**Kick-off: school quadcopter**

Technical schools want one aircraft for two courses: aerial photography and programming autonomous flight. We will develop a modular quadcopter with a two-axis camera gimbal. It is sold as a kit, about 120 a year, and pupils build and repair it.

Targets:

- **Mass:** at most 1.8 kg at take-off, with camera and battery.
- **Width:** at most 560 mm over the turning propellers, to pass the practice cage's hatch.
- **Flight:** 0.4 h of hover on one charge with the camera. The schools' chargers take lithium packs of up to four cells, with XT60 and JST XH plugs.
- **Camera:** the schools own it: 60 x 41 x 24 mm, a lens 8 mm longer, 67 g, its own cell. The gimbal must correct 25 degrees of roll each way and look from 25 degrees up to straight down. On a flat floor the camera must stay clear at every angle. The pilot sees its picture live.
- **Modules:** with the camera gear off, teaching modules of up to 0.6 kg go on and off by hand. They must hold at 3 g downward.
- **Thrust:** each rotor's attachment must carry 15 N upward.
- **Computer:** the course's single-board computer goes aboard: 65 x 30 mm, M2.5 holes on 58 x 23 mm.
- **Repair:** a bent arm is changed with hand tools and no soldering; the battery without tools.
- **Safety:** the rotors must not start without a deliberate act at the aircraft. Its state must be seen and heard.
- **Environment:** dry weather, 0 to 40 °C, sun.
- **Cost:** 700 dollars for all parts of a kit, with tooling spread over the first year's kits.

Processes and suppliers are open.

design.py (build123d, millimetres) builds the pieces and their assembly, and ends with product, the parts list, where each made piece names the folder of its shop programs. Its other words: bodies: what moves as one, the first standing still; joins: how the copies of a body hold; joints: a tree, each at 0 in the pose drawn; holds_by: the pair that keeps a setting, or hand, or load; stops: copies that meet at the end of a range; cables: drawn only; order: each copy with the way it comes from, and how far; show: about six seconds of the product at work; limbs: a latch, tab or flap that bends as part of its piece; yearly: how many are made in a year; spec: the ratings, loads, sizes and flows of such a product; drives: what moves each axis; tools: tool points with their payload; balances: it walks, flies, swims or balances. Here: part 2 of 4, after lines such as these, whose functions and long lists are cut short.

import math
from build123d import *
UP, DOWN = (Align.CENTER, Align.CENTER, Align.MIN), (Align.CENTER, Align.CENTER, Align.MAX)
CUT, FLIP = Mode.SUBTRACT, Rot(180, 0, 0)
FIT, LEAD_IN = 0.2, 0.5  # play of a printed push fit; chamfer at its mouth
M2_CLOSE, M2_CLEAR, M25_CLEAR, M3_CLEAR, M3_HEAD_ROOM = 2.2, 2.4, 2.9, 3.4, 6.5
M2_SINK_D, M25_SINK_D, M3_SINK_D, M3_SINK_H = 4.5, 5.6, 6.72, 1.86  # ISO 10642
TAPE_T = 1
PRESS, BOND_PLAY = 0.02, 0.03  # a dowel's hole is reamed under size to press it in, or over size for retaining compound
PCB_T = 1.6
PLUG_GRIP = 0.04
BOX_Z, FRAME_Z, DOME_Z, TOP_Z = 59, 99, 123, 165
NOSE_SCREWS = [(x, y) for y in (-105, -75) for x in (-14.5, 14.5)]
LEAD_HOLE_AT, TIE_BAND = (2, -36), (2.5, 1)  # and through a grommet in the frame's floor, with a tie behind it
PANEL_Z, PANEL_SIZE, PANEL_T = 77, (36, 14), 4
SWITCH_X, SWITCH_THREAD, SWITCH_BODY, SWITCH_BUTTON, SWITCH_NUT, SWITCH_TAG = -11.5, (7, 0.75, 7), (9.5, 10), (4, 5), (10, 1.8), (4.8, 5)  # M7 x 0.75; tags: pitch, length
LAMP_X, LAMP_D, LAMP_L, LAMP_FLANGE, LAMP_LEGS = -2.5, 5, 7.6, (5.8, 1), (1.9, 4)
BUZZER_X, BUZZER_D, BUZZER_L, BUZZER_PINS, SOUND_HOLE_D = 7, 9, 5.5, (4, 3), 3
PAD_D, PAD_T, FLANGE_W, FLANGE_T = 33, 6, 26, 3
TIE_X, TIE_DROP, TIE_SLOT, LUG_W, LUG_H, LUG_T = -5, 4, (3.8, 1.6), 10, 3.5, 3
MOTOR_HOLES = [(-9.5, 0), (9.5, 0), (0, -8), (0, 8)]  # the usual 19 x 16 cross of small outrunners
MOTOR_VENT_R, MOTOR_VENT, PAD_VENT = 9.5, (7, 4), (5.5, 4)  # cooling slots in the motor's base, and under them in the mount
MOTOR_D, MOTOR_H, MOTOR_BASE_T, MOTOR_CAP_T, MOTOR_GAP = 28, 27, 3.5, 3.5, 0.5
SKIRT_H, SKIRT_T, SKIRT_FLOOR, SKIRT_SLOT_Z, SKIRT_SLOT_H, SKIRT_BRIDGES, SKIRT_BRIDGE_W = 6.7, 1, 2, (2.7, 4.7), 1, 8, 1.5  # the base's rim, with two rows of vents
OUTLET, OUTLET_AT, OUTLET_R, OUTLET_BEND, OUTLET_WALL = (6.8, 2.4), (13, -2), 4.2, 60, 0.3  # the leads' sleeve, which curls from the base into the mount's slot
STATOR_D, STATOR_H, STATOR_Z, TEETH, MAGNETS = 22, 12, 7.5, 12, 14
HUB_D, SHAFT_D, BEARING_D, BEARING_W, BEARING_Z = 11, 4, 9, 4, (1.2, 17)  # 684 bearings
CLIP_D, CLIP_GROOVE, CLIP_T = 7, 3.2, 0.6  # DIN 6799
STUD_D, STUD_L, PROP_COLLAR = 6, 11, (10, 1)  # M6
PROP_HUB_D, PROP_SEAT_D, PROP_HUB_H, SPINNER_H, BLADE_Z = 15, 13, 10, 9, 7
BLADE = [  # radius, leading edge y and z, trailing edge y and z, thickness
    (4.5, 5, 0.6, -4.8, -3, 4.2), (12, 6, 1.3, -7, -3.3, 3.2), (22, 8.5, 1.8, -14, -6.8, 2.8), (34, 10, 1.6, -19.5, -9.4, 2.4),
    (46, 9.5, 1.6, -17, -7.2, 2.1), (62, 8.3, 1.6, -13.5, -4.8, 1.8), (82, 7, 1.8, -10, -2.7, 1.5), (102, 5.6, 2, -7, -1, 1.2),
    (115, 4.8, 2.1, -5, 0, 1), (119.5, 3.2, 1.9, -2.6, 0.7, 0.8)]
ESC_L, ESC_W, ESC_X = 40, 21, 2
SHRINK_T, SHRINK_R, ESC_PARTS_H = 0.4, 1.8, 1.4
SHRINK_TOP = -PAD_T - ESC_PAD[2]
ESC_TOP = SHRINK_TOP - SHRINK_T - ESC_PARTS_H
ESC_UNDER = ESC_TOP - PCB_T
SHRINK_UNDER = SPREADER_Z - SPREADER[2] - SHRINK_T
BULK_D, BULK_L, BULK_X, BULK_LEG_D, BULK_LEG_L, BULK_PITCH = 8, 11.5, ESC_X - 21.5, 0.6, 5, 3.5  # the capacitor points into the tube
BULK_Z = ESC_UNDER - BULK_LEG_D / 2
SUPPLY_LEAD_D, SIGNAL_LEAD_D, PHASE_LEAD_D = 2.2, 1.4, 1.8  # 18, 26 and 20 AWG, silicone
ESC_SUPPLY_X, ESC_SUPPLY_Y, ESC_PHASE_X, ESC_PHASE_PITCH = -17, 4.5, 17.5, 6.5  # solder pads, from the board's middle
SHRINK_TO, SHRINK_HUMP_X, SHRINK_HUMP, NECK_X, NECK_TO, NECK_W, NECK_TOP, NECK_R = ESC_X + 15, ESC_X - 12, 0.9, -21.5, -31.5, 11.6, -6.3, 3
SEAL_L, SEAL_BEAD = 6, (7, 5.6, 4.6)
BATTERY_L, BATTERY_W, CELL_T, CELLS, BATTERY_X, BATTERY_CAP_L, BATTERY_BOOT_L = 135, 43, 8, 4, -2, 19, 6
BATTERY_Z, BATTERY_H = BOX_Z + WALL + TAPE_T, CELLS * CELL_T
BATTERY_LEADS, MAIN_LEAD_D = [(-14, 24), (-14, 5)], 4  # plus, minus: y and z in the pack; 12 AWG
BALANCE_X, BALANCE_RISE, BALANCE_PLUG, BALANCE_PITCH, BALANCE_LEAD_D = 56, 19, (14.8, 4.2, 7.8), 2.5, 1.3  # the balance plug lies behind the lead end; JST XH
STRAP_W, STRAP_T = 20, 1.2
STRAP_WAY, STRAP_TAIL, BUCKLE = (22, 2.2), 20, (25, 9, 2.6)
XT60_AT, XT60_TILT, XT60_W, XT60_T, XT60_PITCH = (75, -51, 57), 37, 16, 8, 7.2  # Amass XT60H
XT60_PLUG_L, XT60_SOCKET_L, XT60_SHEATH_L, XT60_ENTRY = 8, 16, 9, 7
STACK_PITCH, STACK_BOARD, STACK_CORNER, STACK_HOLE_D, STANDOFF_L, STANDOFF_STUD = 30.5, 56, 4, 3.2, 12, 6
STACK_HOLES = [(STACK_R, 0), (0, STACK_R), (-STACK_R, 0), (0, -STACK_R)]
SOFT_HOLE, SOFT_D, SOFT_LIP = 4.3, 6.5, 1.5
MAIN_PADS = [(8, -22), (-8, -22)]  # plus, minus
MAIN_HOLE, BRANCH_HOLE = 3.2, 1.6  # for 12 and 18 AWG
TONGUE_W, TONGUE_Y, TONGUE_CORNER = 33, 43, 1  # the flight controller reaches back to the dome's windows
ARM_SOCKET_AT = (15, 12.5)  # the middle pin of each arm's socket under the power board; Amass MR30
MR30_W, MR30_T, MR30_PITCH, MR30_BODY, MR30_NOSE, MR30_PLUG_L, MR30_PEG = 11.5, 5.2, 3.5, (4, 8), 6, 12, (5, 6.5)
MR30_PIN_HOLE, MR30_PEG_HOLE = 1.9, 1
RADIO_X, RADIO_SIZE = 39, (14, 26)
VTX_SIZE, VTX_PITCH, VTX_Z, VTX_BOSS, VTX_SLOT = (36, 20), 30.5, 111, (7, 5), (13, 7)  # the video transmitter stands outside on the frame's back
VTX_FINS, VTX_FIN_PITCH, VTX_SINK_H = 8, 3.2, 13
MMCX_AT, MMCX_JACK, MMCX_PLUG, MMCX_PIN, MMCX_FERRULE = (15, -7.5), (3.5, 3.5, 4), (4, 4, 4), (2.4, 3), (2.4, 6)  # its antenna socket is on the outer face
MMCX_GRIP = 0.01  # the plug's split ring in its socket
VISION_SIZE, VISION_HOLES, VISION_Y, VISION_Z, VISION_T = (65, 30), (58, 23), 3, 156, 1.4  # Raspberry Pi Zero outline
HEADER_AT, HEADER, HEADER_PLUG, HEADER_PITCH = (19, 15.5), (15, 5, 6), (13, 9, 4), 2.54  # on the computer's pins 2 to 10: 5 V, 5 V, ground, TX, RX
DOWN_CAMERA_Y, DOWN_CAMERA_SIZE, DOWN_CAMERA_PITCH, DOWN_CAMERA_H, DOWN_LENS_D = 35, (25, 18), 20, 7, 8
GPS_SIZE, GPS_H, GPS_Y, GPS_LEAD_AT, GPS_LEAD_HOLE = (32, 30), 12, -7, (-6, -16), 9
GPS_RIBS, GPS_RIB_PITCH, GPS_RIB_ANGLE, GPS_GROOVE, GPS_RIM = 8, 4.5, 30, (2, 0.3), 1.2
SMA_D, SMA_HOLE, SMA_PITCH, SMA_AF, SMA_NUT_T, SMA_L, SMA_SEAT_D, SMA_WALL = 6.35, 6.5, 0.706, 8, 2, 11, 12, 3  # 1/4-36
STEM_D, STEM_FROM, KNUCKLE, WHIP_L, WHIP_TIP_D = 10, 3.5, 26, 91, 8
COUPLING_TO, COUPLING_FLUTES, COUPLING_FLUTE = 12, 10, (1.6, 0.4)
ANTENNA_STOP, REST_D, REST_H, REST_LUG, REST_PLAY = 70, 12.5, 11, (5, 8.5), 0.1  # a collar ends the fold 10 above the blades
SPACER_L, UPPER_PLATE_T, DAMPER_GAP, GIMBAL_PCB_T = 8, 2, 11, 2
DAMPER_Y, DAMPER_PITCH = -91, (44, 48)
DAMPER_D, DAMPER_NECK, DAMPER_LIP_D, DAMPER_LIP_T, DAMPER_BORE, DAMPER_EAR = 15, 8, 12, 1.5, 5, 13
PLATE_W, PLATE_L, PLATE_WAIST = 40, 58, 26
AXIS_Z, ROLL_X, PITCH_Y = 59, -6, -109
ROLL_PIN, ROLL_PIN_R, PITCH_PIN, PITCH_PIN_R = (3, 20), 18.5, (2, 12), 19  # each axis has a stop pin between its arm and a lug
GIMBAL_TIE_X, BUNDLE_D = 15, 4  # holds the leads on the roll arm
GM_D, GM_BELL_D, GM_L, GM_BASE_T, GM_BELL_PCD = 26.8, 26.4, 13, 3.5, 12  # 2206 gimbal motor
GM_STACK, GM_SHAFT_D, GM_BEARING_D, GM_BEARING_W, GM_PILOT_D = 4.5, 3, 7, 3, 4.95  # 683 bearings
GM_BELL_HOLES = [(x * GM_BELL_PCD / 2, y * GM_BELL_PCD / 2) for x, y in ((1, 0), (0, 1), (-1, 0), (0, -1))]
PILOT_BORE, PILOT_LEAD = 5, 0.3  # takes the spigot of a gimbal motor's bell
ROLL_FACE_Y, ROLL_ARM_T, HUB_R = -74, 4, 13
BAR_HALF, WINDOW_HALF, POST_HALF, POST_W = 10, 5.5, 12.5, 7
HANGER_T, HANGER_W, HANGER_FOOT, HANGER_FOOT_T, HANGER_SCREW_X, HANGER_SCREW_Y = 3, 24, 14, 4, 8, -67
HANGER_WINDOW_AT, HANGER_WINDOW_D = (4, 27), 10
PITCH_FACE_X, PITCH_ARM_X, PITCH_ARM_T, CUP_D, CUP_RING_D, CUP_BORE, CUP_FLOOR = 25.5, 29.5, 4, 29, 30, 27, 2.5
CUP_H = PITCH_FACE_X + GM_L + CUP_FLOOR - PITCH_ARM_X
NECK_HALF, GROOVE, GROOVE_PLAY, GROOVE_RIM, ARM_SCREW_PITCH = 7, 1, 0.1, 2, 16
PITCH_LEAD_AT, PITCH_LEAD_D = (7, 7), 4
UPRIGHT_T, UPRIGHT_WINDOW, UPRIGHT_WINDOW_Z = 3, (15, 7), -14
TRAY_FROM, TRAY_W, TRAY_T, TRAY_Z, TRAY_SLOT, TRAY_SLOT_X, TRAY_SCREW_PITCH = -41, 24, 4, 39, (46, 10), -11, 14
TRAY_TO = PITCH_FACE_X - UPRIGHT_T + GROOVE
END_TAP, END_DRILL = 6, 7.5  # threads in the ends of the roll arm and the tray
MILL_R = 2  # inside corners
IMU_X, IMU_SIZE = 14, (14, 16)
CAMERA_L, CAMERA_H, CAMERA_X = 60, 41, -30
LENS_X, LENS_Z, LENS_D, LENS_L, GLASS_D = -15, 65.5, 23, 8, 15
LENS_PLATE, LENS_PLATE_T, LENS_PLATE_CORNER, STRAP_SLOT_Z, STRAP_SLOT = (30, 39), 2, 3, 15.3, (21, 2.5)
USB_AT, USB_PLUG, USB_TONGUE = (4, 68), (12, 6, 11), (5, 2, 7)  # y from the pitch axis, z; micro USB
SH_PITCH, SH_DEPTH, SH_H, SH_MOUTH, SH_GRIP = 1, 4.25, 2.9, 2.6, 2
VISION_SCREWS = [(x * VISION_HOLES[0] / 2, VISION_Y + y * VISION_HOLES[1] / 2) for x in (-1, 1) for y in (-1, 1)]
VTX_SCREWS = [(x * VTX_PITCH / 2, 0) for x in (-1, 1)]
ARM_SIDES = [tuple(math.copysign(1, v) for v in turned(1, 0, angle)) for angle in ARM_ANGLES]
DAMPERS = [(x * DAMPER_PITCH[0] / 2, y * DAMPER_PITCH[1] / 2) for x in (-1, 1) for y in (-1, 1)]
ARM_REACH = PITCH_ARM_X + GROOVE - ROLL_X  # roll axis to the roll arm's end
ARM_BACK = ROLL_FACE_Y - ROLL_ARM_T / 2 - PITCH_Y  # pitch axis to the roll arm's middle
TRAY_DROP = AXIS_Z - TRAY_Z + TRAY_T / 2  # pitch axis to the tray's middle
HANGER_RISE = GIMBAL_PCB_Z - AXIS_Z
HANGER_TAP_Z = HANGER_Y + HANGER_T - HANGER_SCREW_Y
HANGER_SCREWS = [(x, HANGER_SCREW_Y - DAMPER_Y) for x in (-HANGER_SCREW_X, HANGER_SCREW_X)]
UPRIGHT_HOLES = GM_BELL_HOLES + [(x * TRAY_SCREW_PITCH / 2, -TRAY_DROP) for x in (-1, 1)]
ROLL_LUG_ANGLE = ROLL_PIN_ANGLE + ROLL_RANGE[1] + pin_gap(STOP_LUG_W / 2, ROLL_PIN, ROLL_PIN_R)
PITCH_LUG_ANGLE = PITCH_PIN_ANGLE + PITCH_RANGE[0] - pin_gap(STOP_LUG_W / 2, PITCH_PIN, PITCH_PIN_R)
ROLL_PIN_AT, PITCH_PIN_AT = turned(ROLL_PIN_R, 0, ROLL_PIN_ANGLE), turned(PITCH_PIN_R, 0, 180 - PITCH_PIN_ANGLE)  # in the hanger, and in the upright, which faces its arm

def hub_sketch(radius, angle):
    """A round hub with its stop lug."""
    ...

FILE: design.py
def upper_plate_sketch():
    with BuildSketch() as plate:
        x, y = PLATE_W / 2, PLATE_L / 2 - 1
        knee = DAMPER_PITCH[1] / 2 - 3
        Polygon((-x, -y), (x, -y), (x + 5, -knee), (PLATE_WAIST / 2, -4), (PLATE_WAIST / 2, 4), (x + 5, knee),
                (x, y), (-x, y), (-x - 5, knee), (-PLATE_WAIST / 2, 4), (-PLATE_WAIST / 2, -4), (-x - 5, -knee), align=None)
        fillet(plate.vertices().filter_by(lambda v: abs(v.Y) < 5), 8)
        with Locations(*DAMPERS):
            Circle(DAMPER_EAR / 2)
            Circle(DAMPER_NECK / 2, mode=CUT)
        with Locations(*[(x, y - DAMPER_Y) for x, y in NOSE_SCREWS]):
            Circle(M3_CLEAR / 2, mode=CUT)
        Circle(6, mode=CUT)  # windows over the board
        with GridLocations(0, 32, 1, 2):
            RectangleRounded(16, 12, 3, mode=CUT)
    return plate.sketch


def make_upper_plate():
    outline = upper_plate_sketch()
    with BuildPart() as plate:
        extrude(outline, UPPER_PLATE_T)
    return plate.part


def gimbal_board_sketch():
    with BuildSketch() as board:
        Rectangle(PLATE_W, PLATE_L)
        with Locations(*DAMPERS):
            Circle(DAMPER_EAR / 2 + 0.5)
        fillet(board.vertices().filter_by(lambda v: abs(abs(v.X) - PLATE_W / 2) < 0.01 or abs(abs(v.Y) - PLATE_L / 2) < 0.01), 2)
    return board.sketch


def make_gimbal_board():
    """The gimbal's controller is also its lower damper plate."""
    outline = gimbal_board_sketch()
    with BuildPart() as board:
        extrude(outline, GIMBAL_PCB_T)
        with Locations(*DAMPERS):
            Hole(DAMPER_NECK / 2)
        with Locations(*HANGER_SCREWS):
            Hole(STACK_HOLE_D / 2)
    return board.part


def hanger_sketch():
    with BuildSketch() as web:
        left, right, knee = -ROLL_X - HANGER_W / 2, -ROLL_X + HANGER_W / 2, HANGER_RISE - 3 * HANGER_FOOT_T
        Circle(HUB_R)
        Polygon((-HUB_R + 4, 0), (HUB_R - 4, 0), (right, knee), (right, HANGER_RISE), (left, HANGER_RISE), (left, knee), align=None)
        fillet(web.vertices().filter_by(lambda v: 1 < v.Y < knee + 1), 6)
    return web.sketch


def make_hanger():
    """Flat on xy with the roll axis at the origin, y up; its foot stands up toward +z."""
    outline = hanger_sketch()
    with BuildPart() as hanger:
        extrude(outline, HANGER_T)
        with Locations((-ROLL_X, HANGER_RISE, 0)):
            Box(HANGER_W, HANGER_FOOT_T, HANGER_FOOT, align=(Align.CENTER, Align.MAX, Align.MIN))
        with Locations(HANGER_WINDOW_AT):
            Hole(HANGER_WINDOW_D / 2)
        Hole(GM_BEARING_D / 2)
        with Locations(ROLL_PIN_AT):
            Hole((ROLL_PIN[0] - PRESS) / 2)
        with Locations(*MOTOR_HOLES):
            Hole(M25_CLEAR / 2)
        with Locations(*[Pos(x - ROLL_X, HANGER_RISE, HANGER_TAP_Z) * Rot(-90, 0, 0) for x, _ in HANGER_SCREWS]):
            Cylinder(3 / 2, HANGER_FOOT_T, align=DOWN, mode=CUT)  # M3
    return hanger.part


def roll_arm_sketch():
    hub = hub_sketch(HUB_R, ROLL_LUG_ANGLE)
    with BuildSketch() as arm:
        Circle(HUB_R)
        flare = ARM_REACH - POST_W
        Polygon((0, -BAR_HALF), (flare - 4, -BAR_HALF), (flare, -POST_HALF), (ARM_REACH, -POST_HALF),
                (ARM_REACH, POST_HALF), (flare, POST_HALF), (flare - 4, BAR_HALF), (0, BAR_HALF), align=None)
        fillet(arm.vertices().filter_by(lambda v: 1 < v.X < ARM_REACH - 1), 2 * MILL_R)
        add(hub)
        with Locations(((HUB_R + ARM_REACH - POST_W / 2) / 2 - 1, 0)):
            RectangleRounded(ARM_REACH - POST_W / 2 - HUB_R, 2 * WINDOW_HALF, 2 * MILL_R, mode=CUT)
    return arm.sketch


def make_roll_arm():
    """Flat on xy with the roll axis at the origin; the motor's bell lies against z = 0."""
    outline = roll_arm_sketch()
    with BuildPart() as arm:
        extrude(outline, ROLL_ARM_T)
        with Locations(FLIP):
            CounterSinkHole(PILOT_BORE / 2, PILOT_BORE / 2 + PILOT_LEAD, counter_sink_angle=90)
        with Locations(*[(x, y, ROLL_ARM_T) for x, y in GM_BELL_HOLES]):
            CounterSinkHole(M2_CLEAR / 2, M2_SINK_D / 2, counter_sink_angle=90)
        with Locations(*[Pos(ARM_REACH, y * ARM_SCREW_PITCH / 2, ROLL_ARM_T / 2) * Rot(0, 90, 0) for y in (-1, 1)]):
            Cylinder(2 / 2, END_TAP, align=DOWN, mode=CUT)  # M2
            Cylinder(1.6 / 2, END_DRILL, align=DOWN, mode=CUT)
    return arm.part


def pitch_arm_sketch():
    hub = hub_sketch(CUP_RING_D / 2, PITCH_LUG_ANGLE)
    with BuildSketch() as arm:
        Circle(CUP_RING_D / 2)
        front, back = ARM_BACK - ROLL_ARM_T / 2 - GROOVE_RIM, ARM_BACK + ROLL_ARM_T / 2 + GROOVE_RIM
        Polygon((0, -NECK_HALF), (front - 5, -NECK_HALF), (front, -POST_HALF), (back, -POST_HALF),
                (back, POST_HALF), (front, POST_HALF), (front - 5, NECK_HALF), (0, NECK_HALF), align=None)
        fillet(arm.vertices().filter_by(lambda v: 1 < v.X < front - 1 and abs(v.Y) > 1), 2 * MILL_R)
        fillet(arm.vertices().group_by(Axis.X)[-1], 1)
        add(hub)
    return arm.sketch


def make_pitch_arm():
    """Flat on xy with the pitch axis at the origin, x toward the roll arm; the cup opens to -z."""
    outline = pitch_arm_sketch()
    with BuildPart() as arm:
        extrude(outline, PITCH_ARM_T)
        Cylinder(CUP_D / 2, CUP_H, align=UP)
        Cylinder(CUP_BORE / 2, CUP_H - CUP_FLOOR, align=UP, mode=CUT)
        Cone(CUP_BORE / 2 + PILOT_LEAD, CUP_BORE / 2, PILOT_LEAD, align=UP, mode=CUT)
        with Locations((ARM_BACK, 0)):  # takes the roll arm's end
            Box(ROLL_ARM_T + GROOVE_PLAY, 4 * POST_HALF, GROOVE, align=UP, mode=CUT)
        with Locations(*[(ARM_BACK, y * ARM_SCREW_PITCH / 2) for y in (-1, 1)]):
            Hole(M2_CLEAR / 2)
        with Locations(*[(x, y, CUP_H) for x, y in MOTOR_HOLES]):
            CounterSinkHole(M25_CLEAR / 2, M25_SINK_D / 2, counter_sink_angle=90)
        Hole(GM_BEARING_D / 2)
        with Locations(PITCH_LEAD_AT):
            Hole(PITCH_LEAD_D / 2)
    return arm.part


def upright_sketch():
    with BuildSketch() as upright:
        Circle(TRAY_W / 2)
        Rectangle(TRAY_W, TRAY_DROP + TRAY_T / 2, align=(Align.CENTER, Align.MAX))
        with Locations((0, UPRIGHT_WINDOW_Z)):
            RectangleRounded(*UPRIGHT_WINDOW, MILL_R, mode=CUT)
    return upright.sketch


def make_upright():
    """Flat on xy with the pitch axis at the origin, y up; the motor's bell lies against z = 0."""
    outline = upright_sketch()
    with BuildPart() as upright:
        extrude(outline, UPRIGHT_T)
        with Locations((0, TRAY_T / 2 - TRAY_DROP, UPRIGHT_T)):  # rebate for the tray
            Box(2 * TRAY_W, 2 * TRAY_T, GROOVE, align=(Align.CENTER, Align.MAX, Align.MAX), mode=CUT)
        with Locations(FLIP):
            CounterSinkHole(PILOT_BORE / 2, PILOT_BORE / 2 + PILOT_LEAD, counter_sink_angle=90)
        with Locations(*UPRIGHT_HOLES):
            Hole(M2_CLOSE / 2)
        with Locations(PITCH_PIN_AT):
            Hole((PITCH_PIN[0] + BOND_PLAY) / 2)
    return upright.part


def tray_sketch():
    with BuildSketch() as tray:
        with Locations((TRAY_FROM, 0)):
            Rectangle(TRAY_TO - TRAY_FROM, TRAY_W, align=(Align.MIN, Align.CENTER))
        fillet(tray.vertices().group_by(Axis.X)[0], MILL_R)
        with Locations((TRAY_SLOT_X, 0)):
            SlotOverall(*TRAY_SLOT, mode=CUT)
    return tray.sketch


def make_tray():
    outline = tray_sketch()
    with BuildPart() as tray:
        extrude(outline, TRAY_T)
        with Locations(*[Pos(TRAY_TO, y * TRAY_SCREW_PITCH / 2, TRAY_T / 2) * Rot(0, 90, 0) for y in (-1, 1)]):
            Cylinder(2 / 2, END_TAP, align=DOWN, mode=CUT)  # M2
            Cylinder(1.6 / 2, END_DRILL, align=DOWN, mode=CUT)
    return tray.part


def lens_plate_sketch():
    with BuildSketch() as plate:
        Rectangle(*LENS_PLATE)
        chamfer(plate.vertices(), LENS_PLATE_CORNER)
        Circle((LENS_D + 2 * FIT) / 2, mode=CUT)
        with GridLocations(0, 2 * STRAP_SLOT_Z, 1, 2):
            SlotOverall(STRAP_SLOT[0] + 2, STRAP_SLOT[1], mode=CUT)
    return plate.sketch


def make_lens_plate():
    outline = lens_plate_sketch()
    with BuildPart() as plate:
        extrude(outline, LENS_PLATE_T)
    return plate.part


# ---------------------------------------------------------------- circuit boards

def stack_board_sketch():
    with BuildSketch() as board:
        RectangleRounded(STACK_BOARD, STACK_BOARD, STACK_CORNER)
    return board.sketch


def stack_board(outline, hole):
    with BuildPart() as board:
        extrude(outline, PCB_T)
        with Locations(*STACK_HOLES):
            Hole(hole / 2)
    return board.part


MR30_PINS, MR30_PEGS = [(0, k * MR30_PITCH) for k in (-1, 0, 1)], [(MR30_PEG[0], k * MR30_PEG[1]) for k in (-1, 1)]


def make_power_board():
    bare = stack_board(stack_board_sketch(), STACK_HOLE_D)
    with BuildPart() as board:
        add(bare)
        with Locations(*MAIN_PADS):
            Hole(MAIN_HOLE / 2)
        for places, d in ((MR30_PINS, MR30_PIN_HOLE), (MR30_PEGS, MR30_PEG_HOLE)):
            with Locations(*[(left * (ARM_SOCKET_AT[0] + x), rear * ARM_SOCKET_AT[1] + y) for left, rear in ARM_SIDES for x, y in places]):
                Hole(d / 2)
    return board.part


def flight_controller_sketch():
    square = stack_board_sketch()
    with BuildSketch() as board:
        add(square)
        Rectangle(TONGUE_W, TONGUE_Y, align=(Align.CENTER, Align.MIN))
        fillet(board.vertices().filter_by(lambda v: abs(abs(v.X) - TONGUE_W / 2) < 0.01), TONGUE_CORNER)
    return board.sketch


def make_flight_controller():
    return stack_board(flight_controller_sketch(), SOFT_HOLE)


def speed_controller_sketch():
    with BuildSketch() as board:
        RectangleRounded(ESC_L, ESC_W, 1)
    return board.sketch


def make_speed_controller():
    outline = speed_controller_sketch()
    with BuildPart() as board:
        extrude(outline, PCB_T)
        with Locations((ESC_SUPPLY_X, -ESC_SUPPLY_Y), (ESC_SUPPLY_X, ESC_SUPPLY_Y)):
            Hole(BRANCH_HOLE / 2)
    return board.part


# ---------------------------------------------------------------- bought: motors and propellers

def ring(outside, inside, height, z=0):
    with BuildPart() as part:
        with BuildSketch(Plane.XY.offset(z)):
            Circle(outside / 2)
            Circle(inside / 2, mode=CUT)
        extrude(amount=height)
    return part.part


def make_motor_base():
    skirt = ring(MOTOR_D, MOTOR_D - 2 * SKIRT_T, SKIRT_H)
    with BuildSketch() as vents:
        Circle(MOTOR_D / 2 + 1)
        Circle(MOTOR_D / 2 - 1.5 * SKIRT_T, mode=CUT)
        with PolarLocations(MOTOR_D / 2, SKIRT_BRIDGES, 180 / SKIRT_BRIDGES):
            Rectangle(4 * SKIRT_T, SKIRT_BRIDGE_W, mode=CUT)
    with BuildPart() as base:
        Cylinder(MOTOR_D / 2, SKIRT_FLOOR, align=UP)
        add(skirt)
        chamfer(base.edges().group_by(Axis.Z)[0], 0.8)
        for z in SKIRT_SLOT_Z:
            extrude(Pos(0, 0, z) * vents.sketch, SKIRT_SLOT_H, mode=CUT)
        Cylinder(MOTOR_D / 2 - 2 * SKIRT_T, MOTOR_BASE_T, align=UP)
        with Locations((OUTLET_AT[0] - SKIRT_T, 0, OUTLET_AT[1] + OUTLET_R + OUTLET[1] / 2)):  # the leads' outlet
            Box(MOTOR_D, OUTLET[0], MOTOR_BASE_T, align=(Align.MIN, Align.CENTER, Align.MAX), mode=CUT)
        Cylinder(HUB_D / 2, BEARING_Z[1] + BEARING_W, align=UP)
        Hole(BEARING_D / 2 - 0.6)
        Cylinder(BEARING_D / 2, BEARING_Z[0] + BEARING_W, align=UP, mode=CUT)
        with Locations((0, 0, BEARING_Z[1])):
            Cylinder(BEARING_D / 2, BEARING_W, align=UP, mode=CUT)
        with Locations(*MOTOR_HOLES):
            Hole(3 / 2)
        with BuildSketch():
            with PolarLocations(MOTOR_VENT_R, 4, 45):
                SlotOverall(*MOTOR_VENT, rotation=90)
        extrude(amount=MOTOR_BASE_T, mode=CUT)
    return base.part


def make_motor_outlet():
    x, z = OUTLET_AT
    with BuildPart() as sleeve:
        with BuildSketch(Plane.YZ.offset(x)):
            with Locations((0, z + OUTLET_R)):
                SlotOverall(*OUTLET)
                SlotOverall(OUTLET[0] - 2 * OUTLET_WALL, OUTLET[1] - 2 * OUTLET_WALL, mode=CUT)
        revolve(axis=Axis((x, 0, z), (0, 1, 0)), revolution_arc=OUTLET_BEND)
    return sleeve.part


def stator(z, height):
    """Twelve laminated teeth on the base's hub."""
    with BuildPart() as core:
        with BuildSketch(Plane.XY.offset(z)):
            Circle(STATOR_D / 2)
            Circle(STATOR_D / 2 - 0.8, mode=CUT)
            with PolarLocations(STATOR_D / 2, TEETH, 180 / TEETH):
                Rectangle(3, 1.2, mode=CUT)
            with PolarLocations((HUB_D + STATOR_D) / 4, TEETH):
                Rectangle((STATOR_D - HUB_D) / 2 - 0.8, 1.6)
            Circle(HUB_D / 2 + 1.1)
            Circle(HUB_D / 2, mode=CUT)
        extrude(amount=height)
    return core.part


def windings(z, height, overhang):
    """A coil on each tooth, linked by a ring at the bottom."""
    inner, outer = HUB_D / 2 + 1.3, STATOR_D / 2 - 1.2
    link = ring(2 * inner + 1.6, 2 * inner + 0.4, overhang / 2, z - overhang * 0.75)
    with BuildPart() as coil:
        with BuildSketch(Plane.YZ.offset(inner)):
            with Locations((0, z + height / 2)):
                RectangleRounded(3.4, height + 2 * overhang, 0.8)
                Rectangle(1.6, height, mode=CUT)
        extrude(amount=outer - inner)
    with BuildPart() as coils:
        add(link)
        with PolarLocations(0, TEETH):
            add(coil.part)
    return coils.part


def magnet_sketch(outside):
    with BuildSketch() as magnets:
        Circle(outside / 2)
        Circle(STATOR_D / 2 + 0.25, mode=CUT)
        with PolarLocations(STATOR_D / 2, MAGNETS):
            Rectangle(outside - STATOR_D + 1, 1, mode=CUT)
    return magnets.sketch


def make_motor_stator():
    return stator(STATOR_Z, STATOR_H)


def make_motor_windings():
    return windings(STATOR_Z, STATOR_H, 2.5)


def make_motor_bearing():
    return ring(BEARING_D, SHAFT_D + 0.06, BEARING_W)


def make_motor_bell():
    """The steel ring with its fourteen magnets."""
    bottom = SKIRT_H + MOTOR_GAP
    steel, magnets = ring(MOTOR_D, MOTOR_D - 2.4, MOTOR_H - MOTOR_CAP_T - bottom, bottom), magnet_sketch(MOTOR_D - 2)
    with BuildPart() as bell:
        add(steel)
        extrude(Pos(0, 0, STATOR_Z) * magnets, STATOR_H)
    return bell.part


def make_motor_top():
    with BuildPart() as top:
        with Locations((0, 0, MOTOR_H)):
            Cylinder(MOTOR_D / 2, MOTOR_CAP_T, align=DOWN)
        chamfer(top.edges().group_by(Axis.Z)[-1], 1.8)
        with BuildSketch(Plane.XY.offset(MOTOR_H)):
            Circle(SHAFT_D / 2)
            with PolarLocations(9.2, 6):
                SlotOverall(6.6, 4, rotation=90)
        extrude(amount=-MOTOR_CAP_T, mode=CUT)
        with Locations((0, 0, MOTOR_H)):
            Cylinder(PROP_COLLAR[0] / 2, PROP_COLLAR[1], align=DOWN, mode=CUT)
    return top.part


def make_motor_shaft():
    groove = ring(CLIP_D, CLIP_GROOVE, CLIP_T, BEARING_Z[0] - CLIP_T - 0.05)
    with BuildPart() as shaft:
        Cylinder(SHAFT_D / 2, MOTOR_H, align=UP)
        add(groove, mode=CUT)
        with Locations((0, 0, MOTOR_H)):
            Cylinder(PROP_COLLAR[0] / 2, PROP_COLLAR[1], align=DOWN)
            Cylinder(STUD_D / 2, STUD_L, align=UP)
        chamfer(shaft.edges().group_by(Axis.Z)[-1], 0.6)
    return shaft.part


def make_motor_clip():
    disc = ring(CLIP_D, CLIP_GROOVE, CLIP_T, BEARING_Z[0] - CLIP_T - 0.05)
    with BuildPart() as clip:
        add(disc)
        Box(CLIP_D, 2.7, CLIP_D, align=(Align.MIN, Align.CENTER, Align.CENTER), mode=CUT)
    return clip.part


def aerofoil(hand, radius, lead_y, lead_z, trail_y, trail_z, thick):
    lead, trail = Vector(radius, hand * lead_y, BLADE_Z + lead_z), Vector(radius, hand * trail_y, BLADE_Z + trail_z)
    chord = trail - lead
    up = Vector(0, hand * chord.Z, -hand * chord.Y).normalized()
    upper = [(1, 0.1), (0.65, 0.6), (0.3, 0.8), (0.08, 0.5)]  # share of the chord, share of the thickness
    lower = [(0.08, -0.25), (0.3, -0.2), (0.65, -0.05), (1, -0.1)]
    points = [lead + chord * along + up * (high * thick) for along, high in (*upper, (0, 0), *lower)]
    return Wire([Edge.make_spline(points, parameters=[0, 0.17, 0.34, 0.45, 0.5, 0.55, 0.66, 0.83, 1]), Edge.make_line(points[-1], points[0])])


def propeller(hand):
    """hand: 1 turns anticlockwise from above, -1 clockwise."""
    blade = Solid.make_loft([aerofoil(hand, *row) for row in BLADE])
    with BuildPart() as prop:
        with BuildSketch(Plane.XZ):
            Polygon((STUD_D / 2, 0), (PROP_SEAT_D / 2, 0), (PROP_SEAT_D / 2 + 0.2, 3), (PROP_HUB_D / 2, 6), (PROP_HUB_D / 2, PROP_HUB_H), (STUD_D / 2, PROP_HUB_H), align=None)
        revolve(axis=Axis.Z)
        with PolarLocations(0, 2):
            add(blade)
    return prop.part


def make_propeller_ccw():
    return propeller(1)


def make_propeller_cw():
    return propeller(-1)


def make_spinner():
    with BuildPart() as spinner:
        with BuildSketch(Plane.XZ):
            Ellipse(PROP_HUB_D / 2, SPINNER_H)
            Rectangle(PROP_HUB_D, SPINNER_H, align=(Align.MIN, Align.MIN), mode=Mode.INTERSECT)
        revolve(axis=Axis.Z)
        Cylinder(STUD_D / 2 + 0.3, 3, align=UP, mode=CUT)
    return spinner.part


GM_STATOR_Z = GM_BASE_T + 1.3
GM_BEARING_Z = (0.8, 7.3)
GM_TOP_Z = GM_L - 2

def make_gimbal_motor_base():
    with BuildPart() as base:
        Cylinder(GM_D / 2, GM_BASE_T, align=UP)
        chamfer(base.edges().group_by(Axis.Z)[0], 0.3)
        Cylinder(HUB_D / 2, GM_BEARING_Z[1] + GM_BEARING_W, align=UP)
        Hole(GM_BEARING_D / 2 - 0.5)
        Cylinder(GM_BEARING_D / 2, GM_BEARING_Z[0] + GM_BEARING_W, align=UP, mode=CUT)
        with Locations((0, 0, GM_BEARING_Z[1])):
            Cylinder(GM_BEARING_D / 2, GM_BEARING_W, align=UP, mode=CUT)
        with Locations(*MOTOR_HOLES):
            Hole(2.5 / 2)
        with PolarLocations(math.hypot(*PITCH_LEAD_AT), 4, 45):
            Hole(PITCH_LEAD_D / 2)
    return base.part


def make_gimbal_motor_stator():
    return stator(GM_STATOR_Z, GM_STACK)


def make_gimbal_motor_windings():
    return windings(GM_STATOR_Z, GM_STACK, 1)


def make_gimbal_motor_bearing():
    return ring(GM_BEARING_D, GM_SHAFT_D + 0.06, GM_BEARING_W)


def make_gimbal_motor_bell():
    bottom = GM_BASE_T + MOTOR_GAP
    steel, magnets = ring(GM_BELL_D, GM_BELL_D - 1.6, GM_L - bottom, bottom), magnet_sketch(GM_BELL_D - 1)
    with BuildPart() as bell:
        add(steel)
        with Locations((0, 0, GM_TOP_Z)):
            Cylinder(GM_BELL_D / 2, GM_L - GM_TOP_Z, align=UP)
        chamfer(bell.edges().group_by(Axis.Z)[-1], 0.5)
        extrude(Pos(0, 0, GM_STATOR_Z) * magnets, GM_STACK)
        Cylinder(GM_SHAFT_D / 2, GM_L, align=UP)
        Cylinder(GM_PILOT_D / 2, GM_BEARING_Z[0] - 0.05, align=UP)  # the shaft's retaining collar
        with Locations((0, 0, GM_L)):
            Cylinder(GM_PILOT_D / 2, 1.5, align=UP)
            with Locations(*GM_BELL_HOLES):
                Cylinder(2 / 2, GM_L - GM_TOP_Z, align=DOWN, mode=CUT)
    return bell.part


# ---------------------------------------------------------------- bought: supply, radios, cameras

def pad(length, width, hole=None):
    with BuildPart() as tape:
        Box(length, width, TAPE_T, align=UP)
        if hole:
            with Locations(hole):
                Hole(GPS_LEAD_HOLE / 2)
    return tape.part


def make_battery():
    with BuildPart() as cell:
        with Locations((-BATTERY_L / 2, 0, 0)):
            Box(BATTERY_L - BATTERY_CAP_L, BATTERY_W, CELL_T, align=(Align.MIN, Align.CENTER, Align.MIN))
        fillet(cell.edges(), 2)
    with BuildPart() as pack:
        with Locations((-BATTERY_L / 2 + 1, 0, 1)):
            Box(BATTERY_L - BATTERY_CAP_L - 1, BATTERY_W - 2, BATTERY_H - 2, align=(Align.MIN, Align.CENTER, Align.MIN))
        with Locations(*[(0, 0, k * CELL_T) for k in range(CELLS)]):
            add(cell.part)
    return pack.part


def make_battery_head():
    """The taped tab board at the pack's lead end."""
    with BuildPart() as head:
        with Locations((BATTERY_L / 2 - BATTERY_BOOT_L, 0, 0.2)):
            Box(BATTERY_CAP_L - BATTERY_BOOT_L, BATTERY_W - 0.4, BATTERY_H - 0.4, align=(Align.MAX, Align.CENTER, Align.MIN))
        fillet(head.edges().filter_by(Axis.X), 2)
        with Locations(*[Pos(0, y, z) * Rot(0, 90, 0) for y, z in BATTERY_LEADS]):
            Cylinder(MAIN_LEAD_D / 2 + FIT, BATTERY_L, mode=CUT)
    return head.part


def make_battery_boot():
    """The rubber cover from which the pack's leads come."""
    with BuildPart() as boot:
        with Locations((BATTERY_L / 2, 0, 0.5)):
            Box(BATTERY_BOOT_L, BATTERY_W - 1, BATTERY_H - 1, align=(Align.MAX, Align.CENTER, Align.MIN))
        fillet(boot.edges().group_by(Axis.X)[1] + boot.edges().group_by(Axis.X)[2], 4)
        with Locations(*[Pos(0, y, z) * Rot(0, 90, 0) for y, z in BATTERY_LEADS]):
            Cylinder(MAIN_LEAD_D / 2 + FIT, BATTERY_L, mode=CUT)
    return boot.part


def band(path, thick, width):
    """A strap along x that lies outside a path of (y, z) points, which runs clockwise."""
    corners = [Vector(y, z) for y, z in path]
    ways = [(b - a).normalized() for a, b in zip(corners, corners[1:])]
    normals = [Vector(-w.Y, w.X) for w in ways]
    mitres = [normals[0], *((a + b) / (1 + a.dot(b)) for a, b in zip(normals, normals[1:])), normals[-1]]
    with BuildPart() as strap:
        with BuildSketch(Plane.YZ):
            Polygon(*[(p.X, p.Y) for p in [c + m * thick for c, m in zip(corners, mitres)][::-1] + corners], align=None)
        extrude(amount=width / 2, both=True)
    return strap.part


def make_balance_plug():
    """Its origin is the middle of the upper edge of the face that lies against the pack; the leads enter at the top."""
    with BuildPart() as plug:
        Box(*BALANCE_PLUG, align=(Align.CENTER, Align.MIN, Align.MAX))
        with Locations((0, BALANCE_PLUG[1], 0)):
            with GridLocations(CELLS * BALANCE_PITCH, 0, 2, 1):  # its keys
                Box(1, 1.5, BALANCE_PLUG[2], align=(Align.CENTER, Align.MIN, Align.MAX))
    return plug.part


def make_battery_strap():
    """From its buckle under the box, up through the floor, over the pack, down and back through the buckle. The box's underside is z = 0."""
    side, top, bar = BATTERY_W / 2, BATTERY_Z + BATTERY_H - BOX_Z, BUCKLE[1] / 2 - 1
    loop = band([(-bar, 0), (-side, 0), (-side, top - 1), (1 - side, top), (side - 1, top), (side, top - 1), (side, 0), (bar, 0)], STRAP_T, STRAP_W)
    with BuildPart() as strap:
        Box(*BUCKLE, align=DOWN)
        fillet(strap.edges().filter_by(Axis.Z), 2)
        Box(STRAP_W, BUCKLE[1] / 3, BUCKLE[2], align=DOWN, mode=CUT)
        add(loop)
        with Locations((0, bar, -STRAP_T)):  # the tail, folded back on its hooks
            Box(STRAP_W, STRAP_TAIL - bar, STRAP_T, align=(Align.CENTER, Align.MIN, Align.MAX))
    return strap.part


def make_camera_strap():
    """From the lens plate's upper slot over the camera, under the tray and up to the lower slot."""
    back, face, plate = TRAY_W / 2, -TRAY_W / 2, -TRAY_W / 2 - LENS_PLATE_T
    lens, slot = LENS_Z - AXIS_Z, STRAP_SLOT_Z + STRAP_SLOT[1] / 2
    top, under = TRAY_Z + CAMERA_H - AXIS_Z, TRAY_Z - TRAY_T - AXIS_Z
    return band([(face - 0.2, lens + slot), (plate, lens + slot), (plate, lens + LENS_PLATE[1] / 2), (face, lens + LENS_PLATE[1] / 2), (back, top), (back, under),
                 (face, under), (plate, lens - LENS_PLATE[1] / 2), (plate, lens - slot), (face - 0.2, lens - slot)], STRAP_T, STRAP_W)


def cable_tie(heads):
    """Through the mount's groove and round the speed controller."""
    side, top, under, edge = PAD_D / 2 - 0.2, -TIE_DROP - 0.5, SHRINK_UNDER, ESC_W / 2 + SHRINK_T - 0.6
    loop = [(0.1, top), (side, top), (side, -PAD_T - LUG_H), (edge, under), (-edge, under), (-side, -PAD_T - LUG_H), (-side, top), (-0.1, top)]
    strap = band(loop, 1, 2.5)
    with BuildPart() as tie:
        add(strap)
        with Locations((0, 0, top + 0.5)):
            Box(2.5, 1, 1)
        for way in heads:
            with Locations((0, way * (side + 2.2), top - 1.5)):
                Box(4.7, 4, 5)
                with Locations((0, way * 3.2, 0)):
                    Box(2.5, 3, 1)  # the cut tail
    return tie.part


def make_lead_tie():
    """Drawn tight round both battery leads; a pull on them ends at the grommet."""
    width, thick = TIE_BAND
    with BuildPart() as tie:
        with BuildSketch():
            SlotOverall(2 * (MAIN_LEAD_D + thick), MAIN_LEAD_D + 2 * thick)
            with Locations((0, -MAIN_LEAD_D)):
                Rectangle(4.7, MAIN_LEAD_D)  # the head
            SlotOverall(2 * MAIN_LEAD_D, MAIN_LEAD_D, mode=CUT)
        extrude(amount=width)
    return tie.part


def make_gimbal_tie():
    """Through the roll arm's window, round its upper bar and the leads on its front edge. The bar's upper front corner is the origin."""
    width, thick = TIE_BAND
    bar, r = BAR_HALF - WINDOW_HALF, BUNDLE_D / 2
    loop = [(ROLL_ARM_T, -bar / 2 - 0.1), (ROLL_ARM_T, -bar), (0, -bar), (-1.7 * r, 0), (-1.7 * r, 1.2 * r), (-1.2 * r, 1.7 * r), (0, 1.7 * r), (ROLL_ARM_T, 0), (ROLL_ARM_T, -bar / 2 + 0.1)]
    strap = band(loop, thick, width)
    with BuildPart() as tie:
        add(strap)
        with Locations((0, ROLL_ARM_T, -bar / 2)):
            Box(4.7, 4, 4, align=(Align.CENTER, Align.MIN, Align.CENTER))  # the head
    return tie.part


def block(size):
    """Hangs from z = 0."""
    with BuildPart() as part:
        Box(*size, align=DOWN)
    return part.part


def make_bulk_capacitor():
    """The can lies behind x = 0, its legs ahead."""
    with BuildPart() as can:
        with Locations(Rot(0, 90, 0)):
            Cylinder(BULK_D / 2, BULK_L, align=DOWN)
            fillet(can.edges().filter_by(GeomType.CIRCLE), 0.6)
            with GridLocations(0, BULK_PITCH, 1, 2):
                Cylinder(BULK_LEG_D / 2, BULK_LEG_L, align=UP)
    return can.part


def sleeve_section(x, upper, lower, inset):
    """A skin drawn taut over two pairs of round corners, each given by its centre's y and z and its radius."""
    (a, ra), (b, rb) = ((Vector(y, z), r - inset) for y, z, r in (upper, lower))
    lean = math.atan2((a - b).Y, (a - b).X) - math.acos((rb - ra) / (a - b).length)
    out, up = Vector(math.cos(lean), math.sin(lean)), Vector(0, 1)
    right = [a + up * ra, a + (up + out).normalized() * ra, a + out * ra, b + out * rb, b + (out - up).normalized() * rb, b - up * rb]
    p = [Vector(x, q.X, q.Y) for q in right] + [Vector(x, -q.X, q.Y) for q in right[::-1]]
    return Wire([edge for k in range(0, 12, 3) for edge in (Edge.make_three_point_arc(*p[k:k + 3]), Edge.make_line(p[k + 2], p[(k + 3) % 12]))])


def make_shrink_sleeve():
    """Flat over the board, humped over the supply joints, and necked round the capacitor and the leads."""
    half, can = ESC_W / 2 + SHRINK_T, BULK_D / 2 + SHRINK_T
    flat = [(half - SHRINK_R, SHRINK_TOP - SHRINK_R, SHRINK_R), (half - SHRINK_R, SHRINK_UNDER + SHRINK_R, SHRINK_R)]
    hump = [(half - SHRINK_R, SHRINK_TOP + SHRINK_HUMP - SHRINK_R, SHRINK_R), flat[1]]
    edge = [(half - NECK_R, NECK_TOP - NECK_R, NECK_R), (half - can, BULK_Z, can)]
    neck = [(NECK_W / 2 - NECK_R, NECK_TOP - NECK_R, NECK_R), (0.05, BULK_Z, can)]
    rows = [(SHRINK_TO, *flat), (SHRINK_HUMP_X + 3, *flat), (SHRINK_HUMP_X - 2, *hump), (ESC_X - ESC_L / 2, *edge), (NECK_X, *neck), (NECK_TO, *neck)]
    skin, room = (Solid.make_loft([sleeve_section(*row, inset) for row in rows], ruled=True) for inset in (0, SHRINK_T))
    with BuildPart() as sleeve:
        add(skin)
        add(room, mode=CUT)
    return sleeve.part


def make_phase_seal():
    """A coat on the board's outer end, with a bead over each phase joint."""
    board = Pos(ESC_X, 0, ESC_UNDER) * speed_controller_sketch()
    joints = [(SHRINK_TO, k * ESC_PHASE_PITCH) for k in (-1, 0, 1)]
    with BuildPart() as bead:
        Box(*SEAL_BEAD, align=(Align.MIN, Align.CENTER, Align.MAX))
        fillet(bead.edges(), 2)
    with BuildPart() as seal:
        with Locations((SHRINK_TO, 0, ESC_UNDER + PCB_T / 2)):
            Box(SEAL_L, ESC_W + 2 * SHRINK_T, PCB_T + 2 * SHRINK_T, align=(Align.MIN, Align.CENTER, Align.CENTER))
        fillet(seal.edges(), SHRINK_T)
        with Locations(*[(x, y, ESC_TOP + SHRINK_T / 2) for x, y in joints]):
            add(bead.part)
        extrude(board, PCB_T, mode=CUT)
        with Locations(*[Pos(ESC_X + ESC_PHASE_X - 1, y, ESC_UNDER - PHASE_LEAD_D / 2 - 0.1) * Rot(0, 90, 0) for _, y in joints]):
            Cylinder(PHASE_LEAD_D / 2, SEAL_BEAD[0], align=UP, mode=CUT)
    return seal.part


def xt60_sketch(inset):
    with BuildSketch() as shape:
        Rectangle(XT60_W - 2 * inset, XT60_T - 2 * inset)
        chamfer(shape.vertices().group_by(Axis.X)[-1], 2.4 - 0.6 * inset)  # the key
    return Plane.YZ * shape.sketch


def make_xt60_plug():
    grip, nose = xt60_sketch(0), xt60_sketch(1 - PLUG_GRIP / 2)
    with BuildPart() as plug:
        extrude(Pos(0.6, 0, 0) * grip, XT60_PLUG_L - 0.6)
        extrude(Pos(-XT60_ENTRY, 0, 0) * nose, XT60_ENTRY + 0.6)
        with Locations((XT60_PLUG_L / 2 + 0.3, -0.8, XT60_T / 2), (XT60_PLUG_L / 2 + 0.3, -0.8, -XT60_T / 2)):
            Box(4.5, 9, 0.8, mode=CUT)
    return plug.part


def make_xt60_socket():
    shell, mouth = xt60_sketch(0), xt60_sketch(1)
    with BuildPart() as socket:
        extrude(shell, -XT60_SOCKET_L)
        extrude(mouth, -XT60_ENTRY, mode=CUT)
        with Locations((-XT60_SOCKET_L / 2, -0.8, XT60_T / 2), (-XT60_SOCKET_L / 2, -0.8, -XT60_T / 2)):
            Box(12, 9, 0.6, mode=CUT)
    return socket.part


def make_xt60_sheath():
    sections = [Pos(-XT60_SOCKET_L, 0, 0) * xt60_sketch(0), Pos(-XT60_SOCKET_L - XT60_SHEATH_L, 0, 0) * xt60_sketch(0.8)]
    with BuildPart() as sheath:
        loft(sections)
    return sheath.part


def mr30_sketch(inset):
    with BuildSketch() as shape:
        Rectangle(MR30_W - 2 * inset, MR30_T - 2 * inset)
        chamfer(shape.vertices().group_by(Axis.X)[-1], 1.6 - 0.6 * inset)  # the key
    return Pos(0, 0, MR30_T / 2) * (Plane.YZ * shape.sketch)


def make_arm_socket():
    """It stands on z = 0 with its middle pin at the origin; its nose points to +x."""
    back, face = MR30_BODY
    nose = Pos(face, 0, 0) * mr30_sketch(0.6)
    with BuildPart() as socket:
        with Locations((back, 0)):
            Box(face - back, MR30_W, MR30_T, align=(Align.MIN, Align.CENTER, Align.MIN))
            Box(2, 2 * MR30_PEG[1] + 1, MR30_T / 2, align=(Align.MIN, Align.CENTER, Align.MIN))
        extrude(nose, MR30_NOSE)
        for places, hole in ((MR30_PINS, MR30_PIN_HOLE), (MR30_PEGS, MR30_PEG_HOLE)):
            with Locations(*[(x, y, MR30_T / 2) for x, y in places]):
                Cylinder(hole / 2 - 0.1, MR30_T / 2 + PCB_T + 0.5, align=DOWN)
        with Locations(*[(x - 0.9, y, MR30_T / 2) for x, y in MR30_PINS]):
            Box(back + 0.9, 1.8, 1.8, align=(Align.MIN, Align.CENTER, Align.CENTER))
    return socket.part


def make_arm_plug():
    shell, mouth = (Pos(MR30_BODY[1], 0, 0) * mr30_sketch(inset) for inset in (0.05, 0.6 + PLUG_GRIP / 2))
    with BuildPart() as plug:
        extrude(shell, MR30_PLUG_L)
        extrude(mouth, MR30_NOSE, mode=CUT)
    return plug.part


def make_satellite_receiver():
    with BuildPart() as case:
        Box(*GPS_SIZE, GPS_H, align=UP)
        fillet(case.edges().filter_by(Axis.Z), 1.5)
        chamfer(case.edges().group_by(Axis.Z)[-1], 0.6)
        with BuildSketch(Plane.XY.offset(GPS_H)):  # slanted ribs on the lid
            with Locations(Rot(0, 0, GPS_RIB_ANGLE)):
                with GridLocations(GPS_RIB_PITCH, 0, GPS_RIBS, 1):
                    Rectangle(GPS_GROOVE[0], 2 * GPS_SIZE[1])
            Rectangle(GPS_SIZE[0] - 2 * GPS_RIM, GPS_SIZE[1] - 2 * GPS_RIM, mode=Mode.INTERSECT)
        extrude(amount=-GPS_GROOVE[1], mode=CUT)
    return case.part


def terminals(places, length, z):
    """Solder tags or legs that hang from z."""
    with BuildPart() as tags:
        with Locations(*[(x, 0, z) for x in places]):
            Box(0.6, 0.6, length, align=DOWN)
    return tags.solids()


def make_safety_switch():
    """The panel's outer face is z = 0."""
    (pitch, length), back = SWITCH_TAG, -PANEL_T - SWITCH_BODY[1]
    tags = terminals((-pitch / 2, pitch / 2), length, back)
    with BuildPart() as switch:
        with Locations((0, 0, -PANEL_T)):
            Cylinder(SWITCH_BODY[0] / 2, SWITCH_BODY[1], align=DOWN)
            Cylinder(SWITCH_THREAD[0] / 2, SWITCH_THREAD[2], align=UP)
        with Locations((0, 0, SWITCH_THREAD[2] - PANEL_T)):
            Cylinder(SWITCH_BUTTON[0] / 2, SWITCH_BUTTON[1], align=UP)
        fillet(switch.edges().group_by(Axis.Z)[-1], 1)
        add(tags)
    return switch.part


def make_status_lamp():
    """Its flange lies against z = 0."""
    pitch, length = LAMP_LEGS
    legs = terminals((-pitch, 0, pitch), length, -LAMP_FLANGE[1])
    with BuildPart() as lamp:
        Cylinder(LAMP_D / 2, LAMP_L, align=UP)
        fillet(lamp.edges().group_by(Axis.Z)[-1], LAMP_D / 2 - 0.1)
        Cylinder(LAMP_FLANGE[0] / 2, LAMP_FLANGE[1], align=DOWN)
        add(legs)
    return lamp.part


def make_buzzer():
    """Its mouth is at z = 0."""
    pitch, length = BUZZER_PINS
    pins = terminals((-pitch / 2, pitch / 2), length, -BUZZER_L)
    with BuildPart() as buzzer:
        Cylinder(BUZZER_D / 2, BUZZER_L, align=DOWN)
        Hole(1, 2)
        add(pins)
    return buzzer.part


def hexagon(across, height, z=0, turn=30):
    with BuildPart() as part:
        with BuildSketch(Plane.XY.offset(z)):
            RegularPolygon(across / 2, 6, major_radius=False, rotation=turn)
        extrude(amount=height)
    return part.part


def make_sma_socket():
    flange = hexagon(SMA_AF, 2, -SMA_WALL - 2)
    with BuildPart() as socket:
        add(flange)
        with Locations((0, 0, -SMA_WALL)):
            Cylinder(SMA_D / 2, SMA_L, align=UP)
            Cylinder(1.8, 6, align=DOWN)
    return socket.part


def nut(across, height, thread, collar=0):
    body = hexagon(across, height)
    with BuildPart() as part:
        add(body)
        if collar:
            Cylinder(across / 2 - 0.2, height + collar, align=UP)
        Hole(thread / 2)
    return part.part


def make_antenna_stem():
    with BuildPart() as stem:
        with BuildSketch(Plane.XZ):
            r = STEM_D / 2
            Polygon((0, STEM_FROM), (r - 1, STEM_FROM), (r - 0.2, STEM_FROM + 1), (r - 0.2, COUPLING_TO), (r - 0.7, COUPLING_TO + 0.3), (r - 0.7, COUPLING_TO + 1), (r, COUPLING_TO + 1.3),
                    (r, KNUCKLE - 3), (0, KNUCKLE - 3), align=None)
        revolve(axis=Axis.Z)
        with BuildSketch(Plane.XY.offset(STEM_FROM)):  # the coupling's grip
            with PolarLocations(r - 0.2 + COUPLING_FLUTE[0] / 2 - COUPLING_FLUTE[1], COUPLING_FLUTES):
                Circle(COUPLING_FLUTE[0] / 2)
        extrude(amount=COUPLING_TO - STEM_FROM - 1, mode=CUT)
        with Locations((0, 0, KNUCKLE - 4)):
            Box(4, 6, 4, align=UP)
        with Locations(Pos(0, 0, KNUCKLE) * Rot(0, 90, 0)):
            Cylinder(3, 4)
            Cylinder(1, 2 * r, mode=CUT)
        with Locations((0, 0, STEM_FROM)):
            Cylinder(SMA_D / 2, SMA_L - SMA_WALL - STEM_FROM, align=UP, mode=CUT)
    return stem.part


def make_antenna_whip():
    """Its origin is the knuckle's pin."""
    r, tip = STEM_D / 2, WHIP_TIP_D / 2
    with BuildPart() as whip:
        with BuildSketch(Plane.XZ) as side:
            Polygon((0, 0), (r, 0), (r, 16), (tip + 0.3, 30), (tip, WHIP_L - 8), (tip - 0.3, WHIP_L - 7.7), (tip, WHIP_L - 7.4), (tip, WHIP_L), (0, WHIP_L), align=None)
            fillet(side.vertices().sort_by_distance((tip, WHIP_L, 0))[0], 3)
        revolve(axis=Axis.Z)
        with Locations(Rot(0, 90, 0)):
            Cylinder(2.8, STEM_D - 1.6)
        Box(4.1, 2 * STEM_D, 6.6, mode=CUT)
        with Locations(Rot(0, 90, 0)):
            Cylinder(0.98, STEM_D - 1.6)
        with Locations((0, r + 2.9, 0)):
            Box(2 * STEM_D, 2 * r, 2 * r, mode=CUT)  # lets it fold right over
    return whip.part


def make_antenna_rest():
    """A collar under the knuckle, whose pin is the origin. The whip comes down on its slanted lug, however the stem is turned."""
    with BuildPart() as rest:
        with BuildSketch(Plane.XY.offset(-REST_H)):
            Circle(REST_D / 2)
            Rectangle(*REST_LUG, align=(Align.CENTER, Align.MIN))
            Circle((STEM_D + REST_PLAY) / 2, mode=CUT)
        extrude(amount=REST_H)
        with Locations(Rot(-ANTENNA_STOP, 0, 0) * Pos(0, STEM_D / 2, 0)):
            Box(2 * REST_D, 2 * REST_D, 2 * REST_D, align=(Align.CENTER, Align.MAX, Align.CENTER), mode=CUT)
    return rest.part


def module(size, thick, parts, holes=(), hole_d=0):
    """A bought circuit board with its parts as blocks: x, y, length, width, height (negative: underneath)."""
    with BuildPart() as board:
        Box(*size, thick, align=UP)
        fillet(board.edges().filter_by(Axis.Z), 1.5)
        for x, y, length, width, height in parts:
            with Locations((x, y, thick if height > 0 else 0)):
                Box(length, width, abs(height), align=UP if height > 0 else DOWN)
        if holes:
            with Locations(*holes):
                Hole(hole_d / 2)
    return board.part


def make_control_receiver():
    return module(RADIO_SIZE, 1, [(0, 0, 4, 7, 3), *[part for side in (-1, 1) for part in ((0, side * 7, 11, 6, 2), (0, side * 11.5, 2.5, 2.5, 1.6))]])


def make_video_transmitter():
    fins = [((k - (VTX_FINS - 1) / 2) * VTX_FIN_PITCH, 0, 1, VTX_SIZE[1], VTX_SINK_H) for k in range(VTX_FINS)]
    board = module(VTX_SIZE, 1, [(0, 0, (VTX_FINS - 1) * VTX_FIN_PITCH, VTX_SIZE[1], 3), *fins, (-2.5, 0, 7, 4, -3), (*MMCX_AT, *MMCX_JACK)], VTX_SCREWS, 2.75)
    with BuildPart() as transmitter:
        add(board)
        with Locations((*MMCX_AT, 1 + MMCX_JACK[2])):
            Hole(MMCX_PIN[0] / 2, MMCX_PIN[1])
    return transmitter.part


def make_antenna_plug():
    """MMCX, right-angled. It sits on its socket at z = 0, and its lead leaves toward -y."""
    with BuildPart() as plug:
        Box(*MMCX_PLUG, align=UP)
        with Locations(Pos(0, 0, MMCX_PLUG[2] / 2) * Rot(90, 0, 0)):
            Cylinder(MMCX_FERRULE[0] / 2, MMCX_FERRULE[1], align=UP)
        Cylinder((MMCX_PIN[0] + MMCX_GRIP) / 2, MMCX_PIN[1], align=DOWN)
    return plug.part


def make_vision_header():
    """It hangs from z = 0 and opens to -y."""
    with BuildPart() as header:
        Box(*HEADER, align=DOWN)
        with Locations((0, 0, 0.5 - HEADER[2])):
            Box(HEADER_PLUG[0] - PLUG_GRIP, HEADER[1], HEADER_PLUG[2] - PLUG_GRIP, align=(Align.CENTER, Align.MAX, Align.MIN), mode=CUT)
    return header.part


def make_vision_plug():
    with BuildPart() as plug:
        with Locations((0, 0, 0.5 - HEADER[2] - PLUG_GRIP / 2)):
            Box(*HEADER_PLUG, align=(Align.CENTER, Align.MAX, Align.MIN))
    return plug.part


def make_vision_computer():
    chips = [(6, 0, 14, 14, -1.4), (-11, 0, 12, 12, -1.8), (24, 2, 12, 11, -1.4), (20, -12, 11, 6, -3.2), (-9, -12.5, 8, 5, -2.8), (-21, -12.5, 8, 5, -2.8), (-30, 0, 4, 16, -1.4)]
    return module(VISION_SIZE, VISION_T, chips, [(x, y - VISION_Y) for x, y in VISION_SCREWS], 2.75)


def make_down_camera():
    board = module(DOWN_CAMERA_SIZE, 1, [(0, 0, 9, 9, -3), (0, 0, 12, 4, 2)], [(x * DOWN_CAMERA_PITCH / 2, 0) for x in (-1, 1)], 2.4)
    with BuildPart() as camera:
        add(board)
        Cylinder(DOWN_LENS_D / 2, DOWN_CAMERA_H - 1, align=DOWN)
    return camera.part


def make_gimbal_sensor():
    return module(IMU_SIZE, 1, [(-2, 0, 4, 4, -1), (4.8, 0, 4, 7, -3)])


def make_camera():
    """Its origin is the middle of its underside."""
    front, side, top = -TRAY_W / 2, -CAMERA_L / 2, CAMERA_H
    with BuildPart() as camera:
        Box(CAMERA_L, TRAY_W, CAMERA_H, align=UP)
        fillet(camera.edges(), 2)
        with Locations(Pos(LENS_X - CAMERA_X, front, LENS_Z - TRAY_Z) * Rot(90, 0, 0)):
            Cylinder(LENS_D / 2, LENS_L, align=UP)
        chamfer(camera.edges().group_by(Axis.Y)[0], 1.5)
        with Locations(Pos(LENS_X - CAMERA_X, front - LENS_L, LENS_Z - TRAY_Z) * Rot(90, 0, 0)):
            Cylinder(GLASS_D / 2 + 1.5, 1.5, align=DOWN, mode=CUT)
        with BuildSketch(Plane.XZ.offset(-front)):  # power button and two lamp windows
            with Locations((-17.5, 28.5)):
                Circle(6)
                Circle(5.2, mode=CUT)
            with Locations((-9, 11), (-9, 15)):
                SlotOverall(11, 1.6)
        extrude(amount=-0.6, mode=CUT)
        with BuildSketch(Plane.XY.offset(top)):  # shutter button and lamp
            with Locations((-17, 1)):
                Circle(5)
                Circle(4.2, mode=CUT)
            with Locations((-22, -7)):
                Circle(1.3)
        extrude(amount=-0.6, mode=CUT)
        with BuildSketch(Plane.YZ.offset(side)):  # menu buttons
            with Locations((4, 11.5), (4, 19.5), (4, 31)):
                SlotOverall(7.5, 5, rotation=90)
        extrude(amount=-0.7)
        with Locations((-side, USB_AT[0], USB_AT[1] - TRAY_Z)):
            Box(*USB_TONGUE, align=(Align.MAX, Align.CENTER, Align.CENTER), mode=CUT)
    return camera.part


def make_lens_ring():
    return ring(GLASS_D + 3, GLASS_D, 1.5)


def make_lens_glass():
    with BuildPart() as glass:
        with BuildSketch(Plane.XZ):
            with BuildLine():
                Polyline((0, 2), (0, 0), (GLASS_D / 2, 0), (GLASS_D / 2, 0.8))
                TangentArc((0, 2), (GLASS_D / 2, 0.8), tangent=(1, 0))
            make_face()
        revolve(axis=Axis.Z)
    return glass.part


def make_video_plug():
    with BuildPart() as plug:
        Box(*USB_PLUG, align=(Align.MIN, Align.CENTER, Align.CENTER))
        fillet(plug.edges(), 1.5)
        Box(USB_TONGUE[0], USB_TONGUE[1] + PLUG_GRIP, USB_TONGUE[2] + PLUG_GRIP, align=(Align.MAX, Align.CENTER, Align.CENTER))
    return plug.part


def sh_socket(ways):
    """JST SH, side entry; the mouth faces -y."""
    with BuildPart() as socket:
        with Locations((0, -SH_MOUTH, SH_H / 2)):
            Box(ways + 2, SH_DEPTH, SH_H, align=(Align.CENTER, Align.MIN, Align.CENTER))
            Box(ways + 0.6, 3, 1.8, align=(Align.CENTER, Align.MIN, Align.CENTER), mode=CUT)
    return socket.part


def sh_plug(ways):
    with BuildPart() as plug:
        with Locations((0, -SH_MOUTH, SH_H / 2)):
            Box(ways + 0.6 + PLUG_GRIP, 3, 1.8 + PLUG_GRIP, align=(Align.CENTER, Align.MIN, Align.CENTER))
            Box(ways + 2, SH_GRIP, 2.6, align=(Align.CENTER, Align.MAX, Align.CENTER))
    return plug.part


# ---------------------------------------------------------------- bought: rubber and fasteners

def make_damper():
    """A hollow ball with a neck and a lip at each end; z = 0 is the top of the lower plate."""
    half = DAMPER_GAP / 2
    with BuildPart() as damper:
        with BuildSketch(Plane.XZ):
            with BuildLine():
                neck, lip, bore, plate = DAMPER_NECK / 2, DAMPER_LIP_D / 2, DAMPER_BORE / 2, half + UPPER_PLATE_T
                for way in (1, -1):
                    points = [(lip - 0.7, half - 1.2), (lip - 0.3, half), (neck, half), (neck, plate), (lip, plate), (lip, plate + DAMPER_LIP_T - 0.6), (lip - 0.8, plate + DAMPER_LIP_T),
                              (bore + 0.6, plate + DAMPER_LIP_T), (bore, plate + DAMPER_LIP_T - 0.6), (bore, half - 1.8)]
                    Polyline(*[(r, half + way * z) for r, z in points])
                ThreePointArc((lip - 0.7, 1.2), (DAMPER_D / 2, half), (lip - 0.7, DAMPER_GAP - 1.2))
                ThreePointArc((bore, 1.8), (DAMPER_D / 2 - 1.6, half), (bore, DAMPER_GAP - 1.8))
            make_face()
        revolve(axis=Axis.Z)
    return damper.part


def grommet(hole, bore, outside, lip, panel):
    """The panel lies from z = 0 up."""
    body, groove = ring(outside, bore, panel + 2 * lip, -lip), ring(2 * outside, hole, panel)
    with BuildPart() as part:
        add(body)
        fillet(part.edges().filter_by(GeomType.CIRCLE), 0.3 * lip)
        add(groove, mode=CUT)
    return part.part
